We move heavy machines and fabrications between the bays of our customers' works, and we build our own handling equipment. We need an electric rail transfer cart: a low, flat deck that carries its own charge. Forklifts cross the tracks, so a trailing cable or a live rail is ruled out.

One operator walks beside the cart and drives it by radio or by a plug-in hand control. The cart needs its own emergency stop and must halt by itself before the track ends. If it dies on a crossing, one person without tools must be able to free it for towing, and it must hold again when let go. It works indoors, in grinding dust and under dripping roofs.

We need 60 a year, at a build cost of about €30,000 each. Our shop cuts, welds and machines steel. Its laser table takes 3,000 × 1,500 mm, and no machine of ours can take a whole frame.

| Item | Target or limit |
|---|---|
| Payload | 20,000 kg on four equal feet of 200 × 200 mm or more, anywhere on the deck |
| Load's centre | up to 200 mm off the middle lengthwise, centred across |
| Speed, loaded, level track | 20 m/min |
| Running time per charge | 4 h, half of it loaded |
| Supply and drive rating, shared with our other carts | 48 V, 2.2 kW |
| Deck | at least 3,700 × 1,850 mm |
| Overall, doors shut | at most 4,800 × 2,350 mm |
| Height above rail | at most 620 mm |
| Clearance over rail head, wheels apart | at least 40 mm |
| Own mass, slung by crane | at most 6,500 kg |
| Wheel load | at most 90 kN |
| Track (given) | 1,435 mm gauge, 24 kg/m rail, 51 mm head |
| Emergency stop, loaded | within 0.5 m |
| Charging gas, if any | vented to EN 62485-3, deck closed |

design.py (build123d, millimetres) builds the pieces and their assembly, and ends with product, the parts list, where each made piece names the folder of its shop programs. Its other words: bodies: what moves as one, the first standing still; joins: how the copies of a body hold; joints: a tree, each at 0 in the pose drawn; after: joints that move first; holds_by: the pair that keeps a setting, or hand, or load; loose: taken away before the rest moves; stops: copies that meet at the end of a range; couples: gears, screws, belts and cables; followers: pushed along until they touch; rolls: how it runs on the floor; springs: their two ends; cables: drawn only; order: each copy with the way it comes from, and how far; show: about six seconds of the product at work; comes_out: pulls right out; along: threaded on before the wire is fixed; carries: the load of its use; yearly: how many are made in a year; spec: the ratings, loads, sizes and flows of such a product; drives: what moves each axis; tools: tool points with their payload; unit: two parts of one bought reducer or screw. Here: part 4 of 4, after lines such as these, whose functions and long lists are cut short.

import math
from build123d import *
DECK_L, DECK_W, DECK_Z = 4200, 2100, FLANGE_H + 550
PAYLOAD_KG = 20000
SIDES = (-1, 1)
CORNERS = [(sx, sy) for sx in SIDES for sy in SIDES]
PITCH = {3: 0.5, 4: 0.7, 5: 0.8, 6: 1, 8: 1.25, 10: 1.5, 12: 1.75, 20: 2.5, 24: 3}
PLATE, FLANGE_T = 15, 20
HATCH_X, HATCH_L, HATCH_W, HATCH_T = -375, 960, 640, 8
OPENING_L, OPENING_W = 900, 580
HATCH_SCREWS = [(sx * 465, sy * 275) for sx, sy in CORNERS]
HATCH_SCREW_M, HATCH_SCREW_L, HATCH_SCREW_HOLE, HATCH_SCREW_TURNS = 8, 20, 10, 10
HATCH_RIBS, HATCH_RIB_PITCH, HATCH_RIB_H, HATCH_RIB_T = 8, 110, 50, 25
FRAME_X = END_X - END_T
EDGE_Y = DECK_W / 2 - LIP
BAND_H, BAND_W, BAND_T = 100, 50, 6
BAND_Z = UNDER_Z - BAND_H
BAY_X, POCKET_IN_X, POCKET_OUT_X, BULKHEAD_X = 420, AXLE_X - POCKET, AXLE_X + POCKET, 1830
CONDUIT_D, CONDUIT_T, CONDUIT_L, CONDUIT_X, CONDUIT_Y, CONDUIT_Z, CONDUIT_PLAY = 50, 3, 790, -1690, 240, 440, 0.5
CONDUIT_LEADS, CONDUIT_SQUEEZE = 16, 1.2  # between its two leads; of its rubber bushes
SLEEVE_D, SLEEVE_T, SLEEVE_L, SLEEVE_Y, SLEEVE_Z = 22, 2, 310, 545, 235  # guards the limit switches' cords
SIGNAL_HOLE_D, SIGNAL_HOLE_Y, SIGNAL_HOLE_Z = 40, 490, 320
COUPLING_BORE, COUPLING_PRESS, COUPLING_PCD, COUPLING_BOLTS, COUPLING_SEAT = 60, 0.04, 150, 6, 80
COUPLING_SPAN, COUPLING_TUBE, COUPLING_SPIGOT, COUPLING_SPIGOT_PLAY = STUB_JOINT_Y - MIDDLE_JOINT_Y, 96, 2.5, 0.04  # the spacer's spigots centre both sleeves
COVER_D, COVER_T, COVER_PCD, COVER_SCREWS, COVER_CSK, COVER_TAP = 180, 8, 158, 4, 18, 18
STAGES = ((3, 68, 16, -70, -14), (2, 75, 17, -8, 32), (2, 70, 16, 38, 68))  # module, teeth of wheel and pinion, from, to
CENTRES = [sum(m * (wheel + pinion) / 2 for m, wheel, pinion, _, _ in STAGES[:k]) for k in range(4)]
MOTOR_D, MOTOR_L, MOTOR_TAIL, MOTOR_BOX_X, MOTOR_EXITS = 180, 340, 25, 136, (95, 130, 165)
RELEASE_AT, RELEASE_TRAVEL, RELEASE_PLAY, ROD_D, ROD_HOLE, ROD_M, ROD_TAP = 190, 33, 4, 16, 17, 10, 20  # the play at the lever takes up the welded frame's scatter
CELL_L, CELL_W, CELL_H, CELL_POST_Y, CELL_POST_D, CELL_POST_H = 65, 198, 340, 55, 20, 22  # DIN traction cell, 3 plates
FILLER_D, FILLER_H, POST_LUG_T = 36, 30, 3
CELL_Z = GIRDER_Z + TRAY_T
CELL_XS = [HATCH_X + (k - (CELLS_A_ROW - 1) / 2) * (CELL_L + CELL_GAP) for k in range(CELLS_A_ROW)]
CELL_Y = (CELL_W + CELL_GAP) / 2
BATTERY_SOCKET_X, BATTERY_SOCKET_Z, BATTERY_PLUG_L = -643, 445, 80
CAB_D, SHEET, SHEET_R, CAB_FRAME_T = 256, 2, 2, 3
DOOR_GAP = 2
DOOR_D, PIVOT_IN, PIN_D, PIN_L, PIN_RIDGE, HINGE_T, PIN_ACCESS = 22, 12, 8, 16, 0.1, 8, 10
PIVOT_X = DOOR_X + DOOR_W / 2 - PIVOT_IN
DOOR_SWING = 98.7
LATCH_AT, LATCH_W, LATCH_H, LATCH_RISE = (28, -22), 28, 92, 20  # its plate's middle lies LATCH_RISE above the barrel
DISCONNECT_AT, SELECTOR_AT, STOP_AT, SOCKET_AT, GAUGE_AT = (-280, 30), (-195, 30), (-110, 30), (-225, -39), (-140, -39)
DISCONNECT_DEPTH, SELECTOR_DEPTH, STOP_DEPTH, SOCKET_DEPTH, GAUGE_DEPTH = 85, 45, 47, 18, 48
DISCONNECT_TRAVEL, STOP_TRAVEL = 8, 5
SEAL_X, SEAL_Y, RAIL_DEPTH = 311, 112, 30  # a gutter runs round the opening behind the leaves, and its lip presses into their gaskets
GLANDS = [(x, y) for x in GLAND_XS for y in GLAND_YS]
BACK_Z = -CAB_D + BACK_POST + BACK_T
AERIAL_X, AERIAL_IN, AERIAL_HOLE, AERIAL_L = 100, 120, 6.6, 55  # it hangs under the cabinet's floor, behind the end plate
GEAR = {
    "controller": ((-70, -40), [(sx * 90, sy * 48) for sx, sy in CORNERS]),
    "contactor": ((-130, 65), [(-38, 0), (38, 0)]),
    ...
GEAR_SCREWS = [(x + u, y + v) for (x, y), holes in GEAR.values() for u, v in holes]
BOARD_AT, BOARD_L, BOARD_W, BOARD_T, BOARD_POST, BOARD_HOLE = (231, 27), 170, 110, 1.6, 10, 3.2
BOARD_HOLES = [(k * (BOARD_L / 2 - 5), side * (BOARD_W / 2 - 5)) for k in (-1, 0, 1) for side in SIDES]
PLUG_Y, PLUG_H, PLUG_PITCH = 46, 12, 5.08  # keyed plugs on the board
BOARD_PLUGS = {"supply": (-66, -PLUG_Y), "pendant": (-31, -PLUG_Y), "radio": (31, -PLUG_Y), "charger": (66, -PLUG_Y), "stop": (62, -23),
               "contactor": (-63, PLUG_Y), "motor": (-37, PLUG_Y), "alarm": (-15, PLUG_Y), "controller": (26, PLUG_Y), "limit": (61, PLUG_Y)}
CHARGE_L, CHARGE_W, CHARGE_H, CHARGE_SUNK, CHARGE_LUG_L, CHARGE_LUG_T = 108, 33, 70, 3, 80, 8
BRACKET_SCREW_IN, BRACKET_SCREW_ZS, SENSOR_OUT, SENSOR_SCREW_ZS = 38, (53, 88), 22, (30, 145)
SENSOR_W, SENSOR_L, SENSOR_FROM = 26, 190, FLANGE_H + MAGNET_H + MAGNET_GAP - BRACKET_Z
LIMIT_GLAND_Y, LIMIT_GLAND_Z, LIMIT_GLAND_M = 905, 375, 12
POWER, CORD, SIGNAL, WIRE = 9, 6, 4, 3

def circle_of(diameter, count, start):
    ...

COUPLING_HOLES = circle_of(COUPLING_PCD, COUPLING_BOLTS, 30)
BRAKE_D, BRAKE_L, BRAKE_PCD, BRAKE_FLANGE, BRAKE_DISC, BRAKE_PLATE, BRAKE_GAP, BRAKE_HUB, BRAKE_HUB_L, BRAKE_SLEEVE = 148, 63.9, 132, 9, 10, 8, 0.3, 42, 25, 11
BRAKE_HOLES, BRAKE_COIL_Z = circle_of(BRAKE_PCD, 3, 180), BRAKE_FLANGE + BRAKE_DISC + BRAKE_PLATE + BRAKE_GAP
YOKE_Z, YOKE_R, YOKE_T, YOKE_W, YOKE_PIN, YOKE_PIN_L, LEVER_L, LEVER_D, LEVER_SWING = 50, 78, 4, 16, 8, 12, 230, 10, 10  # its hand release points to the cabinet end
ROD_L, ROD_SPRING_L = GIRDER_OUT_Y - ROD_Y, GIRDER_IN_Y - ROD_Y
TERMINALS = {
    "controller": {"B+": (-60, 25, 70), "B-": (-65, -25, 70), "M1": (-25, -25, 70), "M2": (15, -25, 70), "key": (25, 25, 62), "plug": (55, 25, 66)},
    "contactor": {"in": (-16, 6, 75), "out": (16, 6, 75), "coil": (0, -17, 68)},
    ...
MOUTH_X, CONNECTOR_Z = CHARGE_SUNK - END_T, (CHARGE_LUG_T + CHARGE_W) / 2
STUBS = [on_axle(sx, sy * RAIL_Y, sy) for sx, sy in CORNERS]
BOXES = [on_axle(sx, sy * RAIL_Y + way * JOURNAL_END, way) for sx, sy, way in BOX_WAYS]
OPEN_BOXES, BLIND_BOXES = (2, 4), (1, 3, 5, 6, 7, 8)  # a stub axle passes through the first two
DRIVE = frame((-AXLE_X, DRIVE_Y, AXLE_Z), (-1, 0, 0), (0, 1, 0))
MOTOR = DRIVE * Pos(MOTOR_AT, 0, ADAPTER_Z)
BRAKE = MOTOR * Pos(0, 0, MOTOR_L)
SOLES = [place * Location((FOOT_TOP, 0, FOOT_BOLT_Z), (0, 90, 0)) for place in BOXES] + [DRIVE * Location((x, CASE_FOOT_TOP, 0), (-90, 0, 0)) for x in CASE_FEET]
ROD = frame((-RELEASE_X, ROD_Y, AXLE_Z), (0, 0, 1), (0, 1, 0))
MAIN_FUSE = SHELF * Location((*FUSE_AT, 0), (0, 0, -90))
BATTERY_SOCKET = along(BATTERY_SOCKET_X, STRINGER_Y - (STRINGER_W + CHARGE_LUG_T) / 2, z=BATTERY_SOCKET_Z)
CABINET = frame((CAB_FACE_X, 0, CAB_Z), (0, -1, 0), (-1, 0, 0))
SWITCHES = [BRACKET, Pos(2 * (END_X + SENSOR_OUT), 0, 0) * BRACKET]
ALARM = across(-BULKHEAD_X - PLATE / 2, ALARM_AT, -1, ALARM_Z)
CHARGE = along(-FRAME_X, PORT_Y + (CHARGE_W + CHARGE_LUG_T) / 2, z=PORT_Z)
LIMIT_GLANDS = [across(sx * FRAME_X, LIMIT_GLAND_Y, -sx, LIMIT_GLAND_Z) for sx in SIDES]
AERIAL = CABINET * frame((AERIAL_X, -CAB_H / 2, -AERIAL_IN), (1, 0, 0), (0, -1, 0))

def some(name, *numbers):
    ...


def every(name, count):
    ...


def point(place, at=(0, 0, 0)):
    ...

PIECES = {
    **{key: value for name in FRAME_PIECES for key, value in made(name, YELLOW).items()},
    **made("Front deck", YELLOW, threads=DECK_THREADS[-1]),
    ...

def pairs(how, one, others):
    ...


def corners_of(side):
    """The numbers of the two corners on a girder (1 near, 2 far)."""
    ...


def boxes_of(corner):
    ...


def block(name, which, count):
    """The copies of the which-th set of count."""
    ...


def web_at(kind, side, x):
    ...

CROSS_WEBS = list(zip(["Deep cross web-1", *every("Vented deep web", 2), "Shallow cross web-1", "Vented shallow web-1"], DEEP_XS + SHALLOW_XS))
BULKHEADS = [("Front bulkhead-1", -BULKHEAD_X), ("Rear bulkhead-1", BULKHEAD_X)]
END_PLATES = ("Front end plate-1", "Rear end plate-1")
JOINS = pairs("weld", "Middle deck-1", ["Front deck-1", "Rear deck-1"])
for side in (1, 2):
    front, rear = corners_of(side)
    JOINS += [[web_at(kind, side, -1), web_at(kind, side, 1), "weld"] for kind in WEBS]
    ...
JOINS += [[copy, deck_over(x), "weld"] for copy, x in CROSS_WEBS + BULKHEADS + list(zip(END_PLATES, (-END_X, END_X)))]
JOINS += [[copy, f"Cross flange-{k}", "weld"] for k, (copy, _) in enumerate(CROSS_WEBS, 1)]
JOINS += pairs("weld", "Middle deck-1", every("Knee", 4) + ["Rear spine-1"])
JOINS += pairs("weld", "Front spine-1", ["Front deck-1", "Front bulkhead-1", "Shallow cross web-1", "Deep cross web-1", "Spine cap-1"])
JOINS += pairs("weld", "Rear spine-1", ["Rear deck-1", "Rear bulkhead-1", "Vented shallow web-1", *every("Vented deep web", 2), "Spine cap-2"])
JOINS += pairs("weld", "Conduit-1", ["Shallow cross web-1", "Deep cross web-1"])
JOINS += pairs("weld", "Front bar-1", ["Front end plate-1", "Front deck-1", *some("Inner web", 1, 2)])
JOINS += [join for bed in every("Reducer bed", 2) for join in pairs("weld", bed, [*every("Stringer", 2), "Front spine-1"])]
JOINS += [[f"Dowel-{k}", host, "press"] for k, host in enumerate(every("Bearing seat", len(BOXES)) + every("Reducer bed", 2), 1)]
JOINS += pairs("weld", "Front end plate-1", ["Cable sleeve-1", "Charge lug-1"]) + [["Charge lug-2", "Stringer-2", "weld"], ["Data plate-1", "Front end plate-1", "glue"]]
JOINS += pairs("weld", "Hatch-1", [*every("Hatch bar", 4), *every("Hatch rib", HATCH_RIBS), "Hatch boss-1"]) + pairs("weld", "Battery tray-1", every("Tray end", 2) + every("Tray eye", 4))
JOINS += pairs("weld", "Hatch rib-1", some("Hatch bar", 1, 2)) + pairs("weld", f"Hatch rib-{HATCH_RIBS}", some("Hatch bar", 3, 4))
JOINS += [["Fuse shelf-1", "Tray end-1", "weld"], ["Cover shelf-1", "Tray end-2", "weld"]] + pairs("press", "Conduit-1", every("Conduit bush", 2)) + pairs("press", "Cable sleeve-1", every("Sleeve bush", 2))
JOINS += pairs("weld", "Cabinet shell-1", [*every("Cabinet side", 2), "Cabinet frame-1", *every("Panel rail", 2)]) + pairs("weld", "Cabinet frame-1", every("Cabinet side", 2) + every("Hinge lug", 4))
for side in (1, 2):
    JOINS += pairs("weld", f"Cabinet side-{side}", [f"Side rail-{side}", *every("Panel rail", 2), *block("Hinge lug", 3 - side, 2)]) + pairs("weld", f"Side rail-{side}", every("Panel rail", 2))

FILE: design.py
JOINS += pairs("press", "Cabinet shell-1", every("Cabinet nut", 4) + every("Backplate standoff", 4)) + [[f"Hinge pin-{k}", f"Hinge lug-{k}", "press"] for k in (1, 2, 3, 4)]
JOINS += [["Door-1", "Door gasket-1", "glue"]] + pairs("glue", "Control panel-1", ["Door gasket-2", "Meeting strip-1"])
JOINS += [["Battery plug-1", "Battery socket-1", "snap"]] + pairs("rests", "Battery tray-1", every("Cell", 24))
AXLES = every("Stub axle", 2) + every("Idle axle", 2)
for k, axle in enumerate(AXLES, 1):
    JOINS += pairs("press", axle, [f"Wheel-{k}", f"Spacer-{k}", *some("Bearing inner ring", *boxes_of(k))]) + [[f"Box seal-{b}", f"Bearing box-{b}", "press"] for b in boxes_of(k)]
for k in (1, 2):
    JOINS += [[f"Stub axle-{k}", f"Coupling gear hub-{2 * k - 1}", "press"], ["Drive shaft-1", f"Coupling gear hub-{2 * k}", "press"], [f"Cover seal-{k}", f"Open cover-{k}", "press"]]
LOCKED = {"Reducer case-1": every("Motor bolt", 4), "Release rod-1": ["Release bolt-1", "Release handle-1"], "Motor stator-1": every("Brake screw", 3), "Fuse shelf-1": every("Fuse screw", 2),
          "Backplate-1": every("Switchgear screw", len(GEAR_SCREWS)), "Latch keeper-1": every("Keeper screw", 2), "Alarm-1": every("Alarm screw", 2),
          **{host: block(screw, k, 2) for hosts, screw in ((END_PLATES, "Bracket screw"), (every("Limit switch", 2), "Limit switch screw"), (every("Charge lug", 2), "Connector screw"),
                                                           (every("Reducer bed", 2), "Reducer bolt")) for k, host in enumerate(hosts, 1)},
          **{f"{host}-{b}": block(screw, b, count) for host, screw, count in (("Bearing seat", "Box bolt", 2), ("Bearing box", "Cover screw", COVER_SCREWS)) for b in range(1, len(BOXES) + 1)},
          **{f"{host}-{k}": some(screw, k) for host, screw in (("Tray nut", "Tray bolt"), ("Cabinet nut", "Cabinet screw"), ("Backplate standoff", "Backplate screw")) for k in (1, 2, 3, 4)}}
JOINS += [join for host, screws in LOCKED.items() for join in pairs("glue", host, screws)]


def turning(k):
    """A wheel and all that is on its own axle."""
    return [AXLES[k - 1], *(f"{name}-{k}" for name in ("Wheel", "Wheel key", "Spacer")), *block("Bearing inner ring", k, 2), *block("Journal circlip", k, 2)]


UP, DOWN, FRONT, BACK = [0, 0, 1], [0, 0, -1], [-1, 0, 0], [1, 0, 0]


def put(copies, way=None, travel=0):
    copies = [copies] if isinstance(copies, str) else copies
    return {"put": copies, "from": way, "travel": travel} if way else {"put": copies}


def lead(copies, *moves, **more):
    """Put in along several straight moves, given from the place outward."""
    return {"put": [copies] if isinstance(copies, str) else copies, "path": [list(move) for move in moves], **more}


def each(copies, way, travel):
    return [put(copy, way, travel) for copy in copies]


def group(name, *steps):
    return {"group": name, "steps": list(steps)}


def girder_steps(side):
    front, rear = corners_of(side)
    out, inward = [0, 2 * side - 3, 0], [0, 3 - 2 * side, 0]
    return group(f"girder {side}",
                 group(f"outer web {side}", put(web_at("Outer", side, -1)), put(web_at("Outer", side, 1), BACK, 100),
                       put(some("Axle disc", front, rear), out, 60), put(some("Bearing seat", 2 * front - 1, 2 * rear - 1), inward, 100)),
                 group(f"inner web {side}", put(f"Inner web-{front}"), put(f"Inner web-{rear}", BACK, 100), put(some("Bearing seat", 2 * front, 2 * rear), out, 100)),
                 put(f"Top flange-{side}"), put(some("Top flange end", front, rear), UP, 60), put(block("Diaphragm", side, 7) + some("End diaphragm", front, rear), DOWN, 100),
                 put(f"@outer web {side}", out, 100), put(f"@inner web {side}", inward, 100), put(block("Seat tie", front, 2) + block("Seat tie", rear, 2), DOWN, 450),
                 put([f"Bottom flange-{side}", *some("End flange", front, rear)], DOWN, 200))


def hub_steps(k, way):
    return [put(f"Hub key-{k}", UP, 40), put([f"Coupling gear hub-{k}", f"Coupling sleeve-{k}"], way, 120)]


def wheel_steps(k):
    sy = CORNERS[k - 1][1]
    out, inward, steps = [0, sy, 0], [0, -sy, 0], []
    for b, way in zip(boxes_of(k), (out, inward)):
        if b in OPEN_BOXES:
            steps += [group(f"cover {k}", put(f"Open cover-{k}"), put(f"Cover seal-{k}", inward, 30))]
        cover, travel = (f"@cover {k}", 450) if b in OPEN_BOXES else (f"Blind cover-{BLIND_BOXES.index(b) + 1}", 100)
        steps += [group(f"box {b}", put(f"Bearing box-{b}"), put(f"Box seal-{b}", way, 80)), put(f"@box {b}", way, travel), put([f"Bearing inner ring-{b}", f"Bearing outer ring-{b}"], way, travel),
                  put(f"Journal circlip-{b}", way, travel), put(cover, way, travel), put([*block("Cover screw", b, COVER_SCREWS), *[f"Grease nipple-{b}"] * (way is inward)], way, 40)]
    if b in OPEN_BOXES:
        steps += hub_steps(2 * k - 1, inward)
    return group(f"wheel {k}", put(AXLES[k - 1]), put(f"Wheel key-{k}", UP, 40), put(f"Wheel-{k}", out, 180), put(f"Spacer-{k}", out, 80), *steps)


NEAR, FAR = [0, -1, 0], [0, 1, 0]
REDUCER_PARTS = ["Reducer case-1", "Reducer output wheel-1", "Reducer slow countershaft-1", "Reducer fast countershaft-1", "Reducer input pinion-1"]
DRIVE_STEPS = group(
    "drive",
    group("gearmotor", put(REDUCER_PARTS), put(["Motor stator-1", "Motor rotor-1"], FAR, 100), put(every("Motor washer", 4), FAR, 380), put(every("Motor bolt", 4), FAR, 380),
          put(["Brake body-1", "Brake disc-1", "Brake lever-1"], FAR, 80), put(every("Brake screw", 3), FAR, 90)),
    put("Drive shaft-1"), put("Shaft circlip-1", NEAR, 200), put("Drive key-1", UP, 40), put("@gearmotor", FAR, 450), put("Shaft circlip-2", FAR, 200), *hub_steps(2, NEAR), *hub_steps(4, FAR))


def coupling_steps(k):
    """The spacer goes in between the two sleeves, which are slid back off its spigots."""
    sy = SIDES[k - 1]
    ends = ((2 * k - 1, sy), (2 * k, -sy))
    steps = [{**put(f"Coupling spacer-{k}", DOWN, 250), "aside": {f"Coupling sleeve-{end}": [0, way * 2 * COUPLING_SPIGOT, 0] for end, way in ends}}]
    for end, way in ends:
        for bolt, nut, (x, y) in zip(block("Coupling bolt", end, COUPLING_BOLTS), block("Coupling nut", end, COUPLING_BOLTS), COUPLING_HOLES):
            clear = [(round(way * y / 2), 0, round(x / 2)), (math.copysign(60, way * y), 0, 0), (0, 0, -300)][:3 if x > 1 else 1]
            steps += [lead(bolt, (0, -way * 70, 0), *clear), lead(nut, (0, way * 25, 0), *clear)]
    return steps


RELEASE_STEPS = [
    group("release link", put("Release link-1"), put("Release stop-1", FAR, 30), put("Release spring-1", FAR, 60)), lead("@release link", (-75, 0, 0), (0, 0, -200)),
    group("release rod", put("Release rod-1"), put("Release handle-1", FAR, 30)), put("@release rod", FAR, 380), lead("Release bolt-1", (0, -25, 0), (0, 0, -200))]

FRAME_STEPS = [
    girder_steps(1), girder_steps(2), put("@girder 1"), put(every("Cross flange", 5), FAR, 100), put([copy for copy, _ in CROSS_WEBS + BULKHEADS], FAR, 100), put("@girder 2", FAR, 100),
    put("Conduit-1", BACK, 900), put([*every("Stringer", 2), "Front spine-1", "Rear spine-1"], UP, 200), put(every("Spine cap", 2), UP, 200), put("Charge lug-2", UP, 200),
    put(every("Hatch ledge", 2) + every("Knee", 4), UP, 350), put(every("Reducer bed", 2), DOWN, 350),
    put(every("Battery bearer", 2), DOWN, 60), put(every("Tray nut", 4), DOWN, 60), put(block("Rib", 1, 9), NEAR, 100), put(block("Rib", 2, 9), FAR, 100), put("Edge band-1", NEAR, 100), put("Edge band-2", FAR, 100),
    group("front end", put("Front end plate-1"), put(["Cable sleeve-1", "Charge lug-1", "Front bar-1"], BACK, 40)), put("@front end", FRONT, 100), put("Rear end plate-1", BACK, 100),
    group("deck", put("Middle deck-1"), put("Front deck-1", FRONT, 100), put("Rear deck-1", BACK, 100), put(every("Lifting boss", 4), DOWN, 40)), put("@deck", UP, 100),
    put(every("Box stop", 16), DOWN, 200)]

CONTROLS = {"Disconnect": ("body", "knob"), "Selector": ("body", "handle"), "Stop button": ("body", "head")}
CABINET_STEPS = [
    group("backplate", put("Backplate-1"), put([*(f"{name}-1" for name in ("Speed controller", "Main contactor", "Control fuse", "Converter", "Radio receiver", "Charging fuse")), *every("Board post", len(BOARD_HOLES))], FRONT, 40),
          put(every("Switchgear screw", len(GEAR_SCREWS)), FRONT, 90), put("Relay board-1", FRONT, 40), put(every("Board screw", len(BOARD_HOLES)), FRONT, 20)),
    group("panel", put("Control panel-1"), put("Door gasket-2", BACK, 60),
          *[step for name, parts in CONTROLS.items() for step in (put([f"{name} {part}-1" for part in parts], FRONT, 40), put(f"{name} nut-1", BACK, 40), put(f"{name} contacts-1", BACK, 40))],
          put(["Pendant socket-1", "Battery gauge-1"], FRONT, 70), put(["Pendant socket nut-1", "Battery gauge nut-1"], BACK, 70), put("Bridging plug-1", FRONT, 30)),
    group("door", put("Door-1"), put("Door gasket-1", BACK, 60), put("Latch body-1", FRONT, 60), put("Latch nut-1", BACK, 60), put("Latch tongue-1", BACK, 60)),
    group("cabinet", put("Cabinet shell-1"), put(every("Cabinet nut", 4), FRONT, 30), put(every("Backplate standoff", 4), BACK, 30), put(every("Cabinet side", 2), FRONT, 270),
          put(every("Panel rail", 2), FRONT, 40), put(every("Side rail", 2), FRONT, 40), put(every("Hinge lug", 4), FRONT, 40), put("Cabinet frame-1", FRONT, 30),
          put(every("Cable gland", 8), BACK, 30), lead(every("Gland nut", 8), (-100, 0, 0), (0, -30, 40), (-200, 0, 0)), lead("Aerial socket-1", (0, 0, 70), (-200, 0, 0)), put("Aerial nut-1", DOWN, 20),
          lead("@backplate", (-30, 0, 0), (0, 40, 0), (-230, 0, 0)), put(every("Backplate screw", 4), FRONT, 30),
          lead("Latch keeper-1", (-60, 0, 0), turn={"at": point(CABINET), "axis": FRONT, "angle": 90}), put(every("Keeper screw", 2), FRONT, 40),
          lead(some("Hinge washer", 1, 2), (0, 40, 0), (-40, 0, 0)), lead(some("Hinge washer", 3, 4), (0, -40, 0), (-40, 0, 0)), put("@panel", FRONT, 110),
          lead("@door", (-0.8, -13, 0), (-80, 0, 0), turn={"at": point(CABINET, (DOOR_GAP / 2, 0, -RAIL_DEPTH)), "axis": UP, "angle": -3.75}),  # its tongue is hooked in first
          put(some("Hinge pin", 1, 3), DOWN, 60), put(some("Hinge pin", 2, 4), UP, 60), put("Meeting strip-1", FRONT, 30))]

ORDER = [
    *FRAME_STEPS, put(["Cord gland-1", "Grommet-1"], BACK, 40), put("Cord gland-2", FRONT, 40),
    lead("Conduit bush-1", (-30, 0, 0), (0, 0, -450)), lead("Conduit bush-2", (30, 0, 0), (0, 0, -450)), lead("Sleeve bush-1", (0, -30, 0), (0, 0, -250)), lead("Sleeve bush-2", (0, 50, 0), (0, 0, -250)),
    lead("Charging connector-1", (40, 0, 0), (0, 0, -320)), put(some("Connector screw", 1, 2), NEAR, 300),
    put("Battery socket-1", DOWN, 420), lead(some("Connector screw", 3, 4), (0, -80, 0), (0, 0, 200)),
    put("Alarm-1", DOWN, 400), put(every("Alarm screw", 2), BACK, 40),
    *CABINET_STEPS, put("@cabinet", FRONT, 320), lead(every("Cabinet screw", 4), (40, 0, 0), (0, -20, 0), (0, 0, -500)), put("Aerial-1", DOWN, 80),
    *[wheel_steps(k) for k in (1, 2, 3, 4)], DRIVE_STEPS, put(every("Dowel", len(SOLES)), DOWN, 250), put(every("Shim", len(SOLES)), DOWN, 250),
    *each([f"@wheel {k}" for k in (1, 2, 3, 4)], DOWN, 350), put(every("Box washer", 16), DOWN, 140), put(every("Box bolt", 16), DOWN, 140),
    put("@drive", DOWN, 350), put(every("Reducer washer", 4), DOWN, 250), put(every("Reducer bolt", 4), DOWN, 250), *coupling_steps(1), *coupling_steps(2), *RELEASE_STEPS,
    *[put(f"Grease nipple-{2 * k - 1}", [0, sy, 0], 50) for k, (_, sy) in enumerate(CORNERS, 1)],
    *[step for k, (bracket, way) in enumerate((("Switch bracket-1", FRONT), ("Rear switch bracket-1", BACK)), 1) for step in (
        group(f"limit switch {k}", put(bracket), put(f"Limit switch-{k}", FAR, 30), put(block("Limit switch screw", k, 2), NEAR, 20)), put(f"@limit switch {k}", way, 30),
        put(block("Bracket washer", k, 2), way, 30), put(block("Bracket screw", k, 2), way, 30))],
    put("Data plate-1", FRONT, 30),
    group("battery", put("Battery tray-1"), put(every("Tray end", 2), UP, 320), put(every("Tray eye", 4), UP, 120), put(["Fuse shelf-1", "Cover shelf-1"], UP, 120), put(every("Cell", 24), UP, 420), put("Main fuse-1", UP, 80),
          put(every("Fuse screw", 2), UP, 80), put(every("Cover pillar", 3), UP, 80), put("Post cover-1", UP, 80), put(every("Pillar washer", 3), UP, 30), put(every("Pillar screw", 3), UP, 30)),
    put("@battery", UP, 480), put(every("Tray washer", 4), UP, 460), put(every("Tray bolt", 4), UP, 460), lead("Battery plug-1", (-35, 0, 0), (0, -48, 0), (0, 0, 200)),
    group("hatch", put("Hatch-1"), put("Hatch boss-1", DOWN, 60), put(every("Hatch rib", HATCH_RIBS), DOWN, 60), put(every("Hatch bar", 4), DOWN, 60), put("Eye bolt-1", UP, 40)), put("@hatch", UP, 80),
    put(every("Hatch screw", 4), UP, 40)]


def cable(d, colour, *corners, bight=None):
    """A cable through these corners, each rounded to 3.5 diameters. The corner numbered bight hangs free, and from there on the cable is tied to the panel."""
    body, spots = "frame", [Vector(*c) for c in corners]
    ways = [(b - a).normalized() for a, b in zip(spots, spots[1:])]
    through = [(body, spots[0], ways[0])]
    for k, (spot, before, after) in enumerate(zip(spots[1:], ways, ways[1:]), 1):
        reach = 3.5 * d * math.tan(math.radians(before.get_angle(after)) / 2)
        if k == bight:
            body = "panel"
        else:
            through += [(body, spot - before * reach, before), (body, spot + after * reach, after)]
    return {"d": d, "finish": f"{colour} rubber", "through": [[on, [round(v, 1) for v in at], [round(v, 3) for v in way]] for on, at, way in through + [(body, spots[-1], ways[-1])]]}


def inside(at, z):
    return point(CABINET, (*at, z))


def terminal(name, which):
    (x, y), (u, v, w) = GEAR[name][0], TERMINALS[name][which]
    return (x + u, y + v), BACK_Z + w


def socket(name, pin=0):
    """A plug on the board; its pins count from its middle."""
    return (BOARD_AT[0] + BOARD_PLUGS[name][0] + pin * PLUG_PITCH, BOARD_AT[1] + BOARD_PLUGS[name][1]), BACK_Z + BOARD_POST + BOARD_T + PLUG_H


def behind(at, depth, up=0):
    return (at[0], at[1] + up), -depth


def link(d, colour, start, end, lane, *by):
    """Between two terminals in the cabinet, along a lane at that depth."""
    return cable(d, colour, inside(*start), *[inside(at, -lane) for at in (start[0], *by, end[0])], inside(*end))


def feed(d, colour, outside, gland, run_in, end, lane, aside=0):
    """From outside the cabinet, through one of its glands, to a terminal."""
    at = (GLANDS[gland][0], GLANDS[gland][1] + aside)
    return cable(d, colour, *outside, inside(at, -CAB_D - run_in), inside(at, -lane), inside(end[0], -lane), inside(*end))


def swing(d, colour, fixed, bight, *on_panel):
    return cable(d, colour, *fixed, bight, *on_panel, bight=len(fixed))


def loom(d, colour, start, end, lane, y):
    """From the backplate in a hanging bight to the panel's hinge side, and back along the panel to a control."""
    run = [inside(at, -lane) for at in (start[0], (LOOM_FROM, y), ((LOOM_FROM + LOOM_TO) / 2, y - LOOM_SAG), (LOOM_TO, y), (LOOM_TO, y + 8 * d), end[0])]
    return swing(d, colour, [inside(*start), *run[:2]], *run[2:], inside(*end))


def to_stud(d, colour, fixed, bight, up, lane):
    """In a bight to one of the disconnect switch's two studs; it arrives parallel to the hinge, and stays slack up to the panel's stop."""
    stud = behind(DISCONNECT_AT, DISCONNECT_DEPTH, up)
    return swing(d, colour, fixed, inside(bight, -lane), inside(stud[0], -lane), inside(*stud))


POST_Z = CELL_Z + CELL_H + CELL_POST_H + POST_LUG_T / 2
POLE_X, POLE_Y = CELL_XS[0] - CELL_POST_D / 2, CELL_Y - CELL_POST_Y
SLEEVE_X = SLEEVE_D / 2 - FRAME_X
LOOM_FROM, LOOM_TO, LOOM_SAG = -20, -320, 90  # the looms are tied close behind the hinge, so that they stay slack with the panel open


def from_motor(k, out):
    return [point(MOTOR, (MOTOR_BOX_X + run, 0, MOTOR_EXITS[k])) for run in (0, out)]


def through_signal_hole(dy, dz, behind_it, before_it):
    return [(-BULKHEAD_X - PLATE / 2 + x, SIGNAL_HOLE_Y + dy, SIGNAL_HOLE_Z + dz) for x in (-before_it, behind_it)]


def battery_pole(side, x):
    """On the line of the battery connector's plus (1) or minus (-1) pole."""
    return point(BATTERY_SOCKET, (MOUTH_X + x, side * CHARGE_H / 4, CONNECTOR_Z))


def to_plug(start, side, turn_x):
    end = battery_pole(side, -BATTERY_PLUG_L)
    return [start, *[(turn_x, *start[1:])] * (turn_x != start[0]), (turn_x, *end[1:]), end]


def to_conduit(side, out, low_z, rise_x, drop_x):
    start, turn, y = battery_pole(side, CHARGE_L), battery_pole(side, CHARGE_L + out), CONDUIT_Y + side * CONDUIT_LEADS / 2
    return [start, turn, (*turn[:2], low_z), (rise_x, turn[1], low_z), (CONDUIT_X + CONDUIT_L + 35, y, CONDUIT_Z), (drop_x, y, CONDUIT_Z)]


def from_limit_switch(k):
    top = point(SWITCHES[k], (-SENSOR_W / 2, SENSOR_FROM + SENSOR_L, SENSOR_OUT))
    return [top, (*top[:2], top[2] + 12), (top[0], LIMIT_GLAND_Y, LIMIT_GLAND_Z), point(LIMIT_GLANDS[k], (0, 0, 60))]


def through_sleeve(y, dy, dz):
    return [(SLEEVE_X, y, SLEEVE_Z + dz), (SLEEVE_X, SIGNAL_HOLE_Y + dy, SLEEVE_Z + dz), *through_signal_hole(dy, dz - 8, 60, 60)]


FUSE_IN, FUSE_OUT = (point(MAIN_FUSE, TERMINALS["fuse"][which]) for which in ("in", "out"))
BAND_RUN = [(FRAME_X - 60, EDGE_Y - 80, BAND_Z + 20), (FRAME_X - 130, EDGE_Y - BAND_W / 2, BAND_Z + BAND_T + 3)]  # the rear switch's cord lies in the far edge band

# Rails; neither is tied to the frame
#   48 V: 24 cells in series, 180 Ah; 55 A rated, 110 A to start, on 16 mm2. Plus: fuse 100 A on the tray, battery connector, disconnect switch, main contactor, controller B+.
#         Minus: battery connector, controller B-. The gauge, the converter and the controller's key input tap it behind the disconnect switch, by the 10 A fuse;
#         the charging connector (25 A) taps it before that switch, by two 32 A fuses. Pulling the battery plug makes the whole cart dead.
#   24 V: converter, 10 A; 2.7 A drawn. On the relay board a 3.15 A fuse feeds brake and alarm (1.9 A), and a 1.6 A fuse the receiver and the stop loop (0.8 A).
#         The loop, all in series: charging relay, motor cut-out, the panel's stop, the pendant's stop (or the bridging plug), the radio's stop. Every stop works in every mode;
#         the selector (pendant, off, radio) lies behind them, and only chooses whose start, direction and speed count.
#         The loop feeds the master relay, which holds itself in; once it has dropped, only the chosen station's start button resets it.
# Loads and inputs
#   Motor: controller M1 and M2, by two 16 mm2 cores; its thermal cut-out and its brake go from the terminal box to the board's "motor" plug.
#   Main contactor coil (0.5 A): "contactor" plug, fed by the master relay and returned by the controller's driver, which waits until the key input has charged
#         the capacitors to within 3 V of the battery. The start button works through its auxiliary contact, so a welded contactor bars the next start.
#   Brake (1.7 A) and alarm (0.2 A): "motor" and "alarm" plugs, by the master relay and the run relay. The controller's brake driver works the run relay:
#         it lifts the brake once the motor has torque, and lets it fall when the motor has ramped down to rest. Any stop drops both relays and the contactor.
#         The run relay's two contacts lie in series. Two series diodes keep the kick of brake and contactor coils from the alarm, the lamps and the controller's inputs.
#   Pendant socket: "pendant" plug, eight cores: stop in and out, feed, start, forward, reverse, speed (0 to 10 V for 0 to 20 m/min), return.
#   Radio receiver: "radio" plug, the same eight and its own supply. Panel's stop button and selector: "stop" plug, two and three cores.
#   Limit switches, one for each direction: "limit" plug, in series with that direction's relay; their two cords share a gland by a two-hole insert.
#         The magnets lie 1 m before the ends of travel, for the ramp takes 0.5 m from full speed.
#   Controller: "controller" plug, with its enable, forward and reverse from the two interlocked direction relays, the speed signal and its two drivers.
#   Charging connector's pilot contacts: two thin cores of its cord, on to the "charger" plug. The charger's plug bridges them, and the charging relay opens the stop loop.
# Lugs, clips and plugs at the cables' ends are not drawn, and a cord of several cores ends at one point
CABLES = [
    *[cable(POWER, "black", (a + CELL_POST_D / 2, row * (CELL_Y + CELL_POST_Y * (-1) ** k), POST_Z), (b - CELL_POST_D / 2, row * (CELL_Y + CELL_POST_Y * (-1) ** k), POST_Z))
      for row in SIDES for k, (a, b) in enumerate(zip(CELL_XS, CELL_XS[1:]))],
    cable(POWER, "black", (CELL_XS[-1], CELL_POST_D / 2 - POLE_Y, POST_Z), (CELL_XS[-1], POLE_Y - CELL_POST_D / 2, POST_Z)),
    cable(POWER, "red", (POLE_X, POLE_Y, POST_Z), (POLE_X - 28, POLE_Y - 15, POST_Z), FUSE_IN),
    cable(POWER, "red", *to_plug(FUSE_OUT, 1, FUSE_OUT[0])),

    cable(POWER, "black", *to_plug((POLE_X, -POLE_Y, POST_Z), -1, HATCH_X - OPENING_L / 2)),
    to_stud(POWER, "red", [*to_conduit(1, 65, 345, -790, -BULKHEAD_X - PLATE / 2 + 70), inside(GLANDS[0], -CAB_D - 70), inside(GLANDS[0], -152), inside((GLANDS[0][0], 95), -152), inside((10, 95), -152),
                           inside((10, 65), -55)], (-270, 100), 17, 128),
    feed(POWER, "black", to_conduit(-1, 37, 360, -775, -BULKHEAD_X - PLATE / 2 + 100), 1, 100, terminal("controller", "B-"), 135),
    to_stud(POWER, "red", [inside(*terminal("contactor", "in")), inside(terminal("contactor", "in")[0], -91), inside((-10, 71), -91), inside((-10, 0), -91)], (-300, -150), -17, 118),
    link(POWER, "red", terminal("contactor", "out"), terminal("controller", "B+"), 135),
    feed(POWER, "brown", from_motor(0, 45), 2, 75, terminal("controller", "M1"), 122),
    feed(POWER, "blue", from_motor(1, 45), 3, 75, terminal("controller", "M2"), 134),
    feed(CORD, "grey", from_motor(2, 40), 6, 90, socket("motor"), 147),
    cable(CORD, "grey", *[point(BRAKE, (*circle_of(d, 1, 30)[0], BRAKE_COIL_Z + 8)) for d in (BRAKE_D, 230)], point(MOTOR, (MOTOR_BOX_X - 28, 30, MOTOR_EXITS[1] + 60))),
    feed(CORD, "grey", [point(ALARM, (0, -35, 25)), point(ALARM, (0, -65, 25)), *through_signal_hole(-8, 9, 85, 60)], 5, 85, socket("alarm"), 127),
    feed(SIGNAL, "black", from_limit_switch(0) + through_sleeve(LIMIT_GLAND_Y, -10, 2.5), 4, 60, socket("limit"), 114, 2.5),
    feed(SIGNAL, "black", [*from_limit_switch(1), *BAND_RUN, *[(-x, y, z) for x, y, z in BAND_RUN[::-1]], *through_sleeve(LIMIT_GLAND_Y + 6, -5, -2.5)], 4, 60, socket("limit"), 109, -2.5),
    feed(POWER, "orange", [point(CHARGE, (MOUTH_X + CHARGE_L + run, 0, CONNECTOR_Z)) for run in (0, 25)] + through_signal_hole(8, 0, 120, 50), 7, 120, terminal("charge fuse", "cord"), 93),
    to_stud(CORD, "red", [inside(*terminal("charge fuse", "+")), inside(terminal("charge fuse", "+")[0], -55), inside((-20, 70), -55)], (-275, 100), 17, 112),
    link(CORD, "black", terminal("controller", "B-"), terminal("charge fuse", "-"), 145, (-100, -100)),
    link(WIRE, "orange", terminal("charge fuse", "cord"), socket("charger"), 180),
    link(CORD, "red", terminal("contactor", "in"), terminal("fuse", "in"), 143),
    link(WIRE, "red", terminal("fuse", "out"), terminal("converter", "in+"), 166),
    link(WIRE, "red", terminal("fuse", "out"), terminal("controller", "key"), 161),
    link(WIRE, "black", terminal("controller", "B-"), terminal("converter", "in-"), 155, (-110, -45)),
    loom(WIRE, "red", terminal("converter", "in+"), behind(GAUGE_AT, GAUGE_DEPTH, -10), 72, -88),
    loom(WIRE, "black", terminal("converter", "in-"), behind(GAUGE_AT, GAUGE_DEPTH, 10), 76, -84),
    link(CORD, "grey", terminal("converter", "out"), socket("supply"), 175),
    loom(WIRE, "yellow", socket("stop", -2), behind(STOP_AT, STOP_DEPTH, -14), 87, -96),
    loom(WIRE, "yellow", socket("stop", -1), behind(STOP_AT, STOP_DEPTH, 14), 63, -96),
    loom(SIGNAL, "yellow", socket("stop", 1), behind(SELECTOR_AT, SELECTOR_DEPTH, -14), 67.5, -92),
    loom(CORD, "grey", socket("pendant"), behind(SOCKET_AT, SOCKET_DEPTH), 82, -92),
    link(CORD, "grey", terminal("receiver", "plug"), socket("radio"), 160),
    cable(WIRE, "black", inside(*terminal("receiver", "aerial")), inside(terminal("receiver", "aerial")[0], -AERIAL_IN), point(AERIAL, (0, 0, -50)), point(AERIAL, (0, 0, -SHEET - 12))),
    link(CORD, "grey", terminal("controller", "plug"), socket("controller"), 128),
    link(CORD, "grey", terminal("contactor", "coil"), socket("contactor"), 106),
]

GEAR_BODIES = {"slow countershaft": ["Reducer slow countershaft-1"], "fast countershaft": ["Reducer fast countershaft-1"], "motor": ["Reducer input pinion-1", "Motor rotor-1", "Brake disc-1"]}
WHEEL_JOINTS = ("driven axle", "driven axle", "idle axle", "far idle axle")
UNSCREWED = {f"hatch screw {k}": 360 * HATCH_SCREW_TURNS for k in (1, 2, 3, 4)}

product = {
    "name": "20 t battery rail transfer cart",
    "yearly": 60,
    "pieces": PIECES,
    "bodies": {
        "frame": ["Middle deck-1"],
        "driven axle": [*turning(1), *turning(2), "Drive shaft-1", "Drive key-1", *every("Shaft circlip", 2), "Reducer output wheel-1", *every("Hub key", 4),
                        *(copy for part, count in (("spacer", 2), ("gear hub", 4), ("sleeve", 4), ("bolt", 4 * COUPLING_BOLTS), ("nut", 4 * COUPLING_BOLTS)) for copy in every(f"Coupling {part}", count))],
        "idle axle": turning(3),
        "far idle axle": turning(4),
        **GEAR_BODIES,
        "brake release": ["Brake lever-1"],
        "release rod": ["Release rod-1", "Release link-1", "Release bolt-1", "Release stop-1", "Release handle-1"],
        **{name: [f"Hatch screw-{k}"] for k, name in enumerate(UNSCREWED, 1)},
        "hatch": ["Hatch-1", *every("Hatch bar", 4), *every("Hatch rib", HATCH_RIBS), "Hatch boss-1", "Eye bolt-1"],
        "door": ["Door-1", "Door gasket-1", "Latch body-1", "Latch nut-1"],
        "panel": ["Control panel-1", "Door gasket-2", "Meeting strip-1", *(f"{name} {part}-1" for name in CONTROLS for part in ("body", "nut", "contacts")),
                  "Pendant socket-1", "Pendant socket nut-1", "Bridging plug-1", "Battery gauge-1", "Battery gauge nut-1"],
        "latch": ["Latch tongue-1"],
        "stop button": ["Stop button head-1"],
        "disconnect": ["Disconnect knob-1"],
        "selector": ["Selector handle-1"],
    },
    "joins": JOINS,
    "joints": [
        {"name": "driven axle", "type": "hinge", "on": "frame", "moves": "driven axle", "at": point(DRIVE), "axis": FAR},
        *[{"name": name, "type": "hinge", "on": "frame", "moves": name, "at": point(place), "axis": FAR} for name, place in zip(WHEEL_JOINTS[2:], STUBS[2:])],
        *[{"name": name, "type": "hinge", "on": "frame", "moves": name, "at": point(DRIVE, (x, 0, 0)), "axis": FAR} for name, x in zip(GEAR_BODIES, CENTRES[1:])],
        {"name": "brake release", "type": "hinge", "on": "frame", "moves": "brake release", "at": point(BRAKE, (0, 0, YOKE_Z)), "axis": DOWN, "range": [0, LEVER_SWING]},
        {"name": "release rod", "type": "slide", "on": "frame", "moves": "release rod", "at": point(ROD), "axis": FAR, "range": [0, RELEASE_TRAVEL]},
        *[{"name": name, "type": "screw", "on": "frame", "moves": name, "at": [HATCH_X + x, y, DECK_Z], "axis": UP, "pitch": PITCH[HATCH_SCREW_M], "range": [0, turn], "comes_out": True}
          for (name, turn), (x, y) in zip(UNSCREWED.items(), HATCH_SCREWS)],
        {"name": "hatch", "type": "slide", "on": "frame", "moves": "hatch", "at": [HATCH_X, 0, DECK_Z], "axis": UP, "range": [0, 300], "loose": True, "after": UNSCREWED},
        {"name": "door", "type": "hinge", "on": "frame", "moves": "door", "at": inside((PIVOT_X, 0), -PIVOT_IN), "axis": UP, "range": [0, DOOR_SWING], "after": {"latch": 90}},
        {"name": "panel", "type": "hinge", "on": "frame", "moves": "panel", "at": inside((-PIVOT_X, 0), -PIVOT_IN), "axis": DOWN, "range": [0, DOOR_SWING], "after": {"latch": 90, "door": 90}},
        {"name": "latch", "type": "hinge", "on": "door", "moves": "latch", "at": inside(LATCH_AT, 0), "axis": FRONT, "range": [0, 90], "holds_by": ["Latch tongue-1", "Latch body-1"]},
        {"name": "stop button", "type": "slide", "on": "panel", "moves": "stop button", "at": inside(STOP_AT, 0), "axis": BACK, "range": [0, STOP_TRAVEL], "holds_by": ["Stop button head-1", "Stop button body-1"]},
        {"name": "disconnect", "type": "slide", "on": "panel", "moves": "disconnect", "at": inside(DISCONNECT_AT, 0), "axis": BACK, "range": [0, DISCONNECT_TRAVEL], "holds_by": ["Disconnect knob-1", "Disconnect body-1"]},
        {"name": "selector", "type": "hinge", "on": "panel", "moves": "selector", "at": inside(SELECTOR_AT, 0), "axis": FRONT, "range": [-90, 0], "holds_by": ["Selector handle-1", "Selector body-1"]},
    ],
    "stops": [{"joint": "door", "at": 0, "between": ["Door-1", "Control panel-1"]}, {"joint": "door", "at": DOOR_SWING, "between": ["Door-1", "Cabinet frame-1"]},
              {"joint": "panel", "at": 0, "between": ["Control panel-1", "Latch keeper-1"]}, {"joint": "panel", "at": DOOR_SWING, "between": ["Control panel-1", "Cabinet frame-1"]},
              {"joint": "release rod", "at": 0, "between": ["Release handle-1", "Release web-1"]}, {"joint": "release rod", "at": RELEASE_TRAVEL, "between": ["Release stop-1", "Inner web-2"]}],
    "followers": [{"joint": "brake release", "between": ["Brake lever-1", "Release link-1"], "toward": -1}],
    "springs": [{"copy": "Release spring-1", "from": ["release rod", point(ROD)], "to": ["frame", point(ROD, (0, 0, ROD_SPRING_L))]}],
    "couples": [{"follows": follows, "drive": drive, "ratio": -wheel_teeth / pinion_teeth, "between": [pinion, wheel_copy], "unit": True}
                for follows, drive, pinion, wheel_copy, (_, wheel_teeth, pinion_teeth, _, _) in zip(GEAR_BODIES, ["driven axle", *GEAR_BODIES], REDUCER_PARTS[2:], REDUCER_PARTS[1:], STAGES)],
    # 14 N m x 82 x 0.85; the controller allows twice that to start. 110 degrees a second is 20 m/min.
    # Loaded, it takes 650 N m to roll on level track, and 1270 N m to reach that speed in 3 s.
    "drives": [{"joint": "driven axle", "by": ["Motor stator-1", "Motor rotor-1"], "rated": 980, "peak": 1960, "speed": 110, "brake": True}],
    "tools": [{"on": "Hatch-1", "at": [0, 0, DECK_Z + HATCH_T], "payload_kg": PAYLOAD_KG}],
    "rolls": {"along": [1, 0, 0], "wheels": [[joint, f"Wheel-{k}"] for k, joint in enumerate(WHEEL_JOINTS, 1)], "driven_by": "driven axle"},
    "carries": [{"on": ["Front deck-1", "Middle deck-1", "Rear deck-1", "Hatch-1"], "newtons": PAYLOAD_KG * 9.81}],
    "cables": CABLES,
    "order": ORDER,
    "show": [
        {"move": {"selector": -90}, "seconds": 0.4},
        {"move": {"driven axle": 275}, "seconds": 2.5},
        {"move": {"driven axle": 0}, "seconds": 2.5},
        {"move": {"stop button": STOP_TRAVEL, "latch": 90}, "seconds": 0.4},
        {"move": {"door": 90, "release rod": RELEASE_TRAVEL}, "seconds": 1.2},
        {"move": {"panel": 90, "release rod": 0}, "seconds": 0.8},
    ],
    "spec": {
        "size": [None, DECK_W, None], "volts": 48, "watts": 2200, "run_hours": 4,
        "grams": 5900000,
        "loads": [{"joint": "driven axle", "newton_metres": 1930},  # the brake's 20 N m x 82 / 0.85, at an emergency stop
                  {"on": "Hatch-1", "newtons": PAYLOAD_KG * 9.81 / 4, "way": DOWN, "at": [HATCH_X + 1.5 * HATCH_RIB_PITCH, 0, DECK_Z + HATCH_T]}],  # one of the load's four feet, right over a rib
    },
}
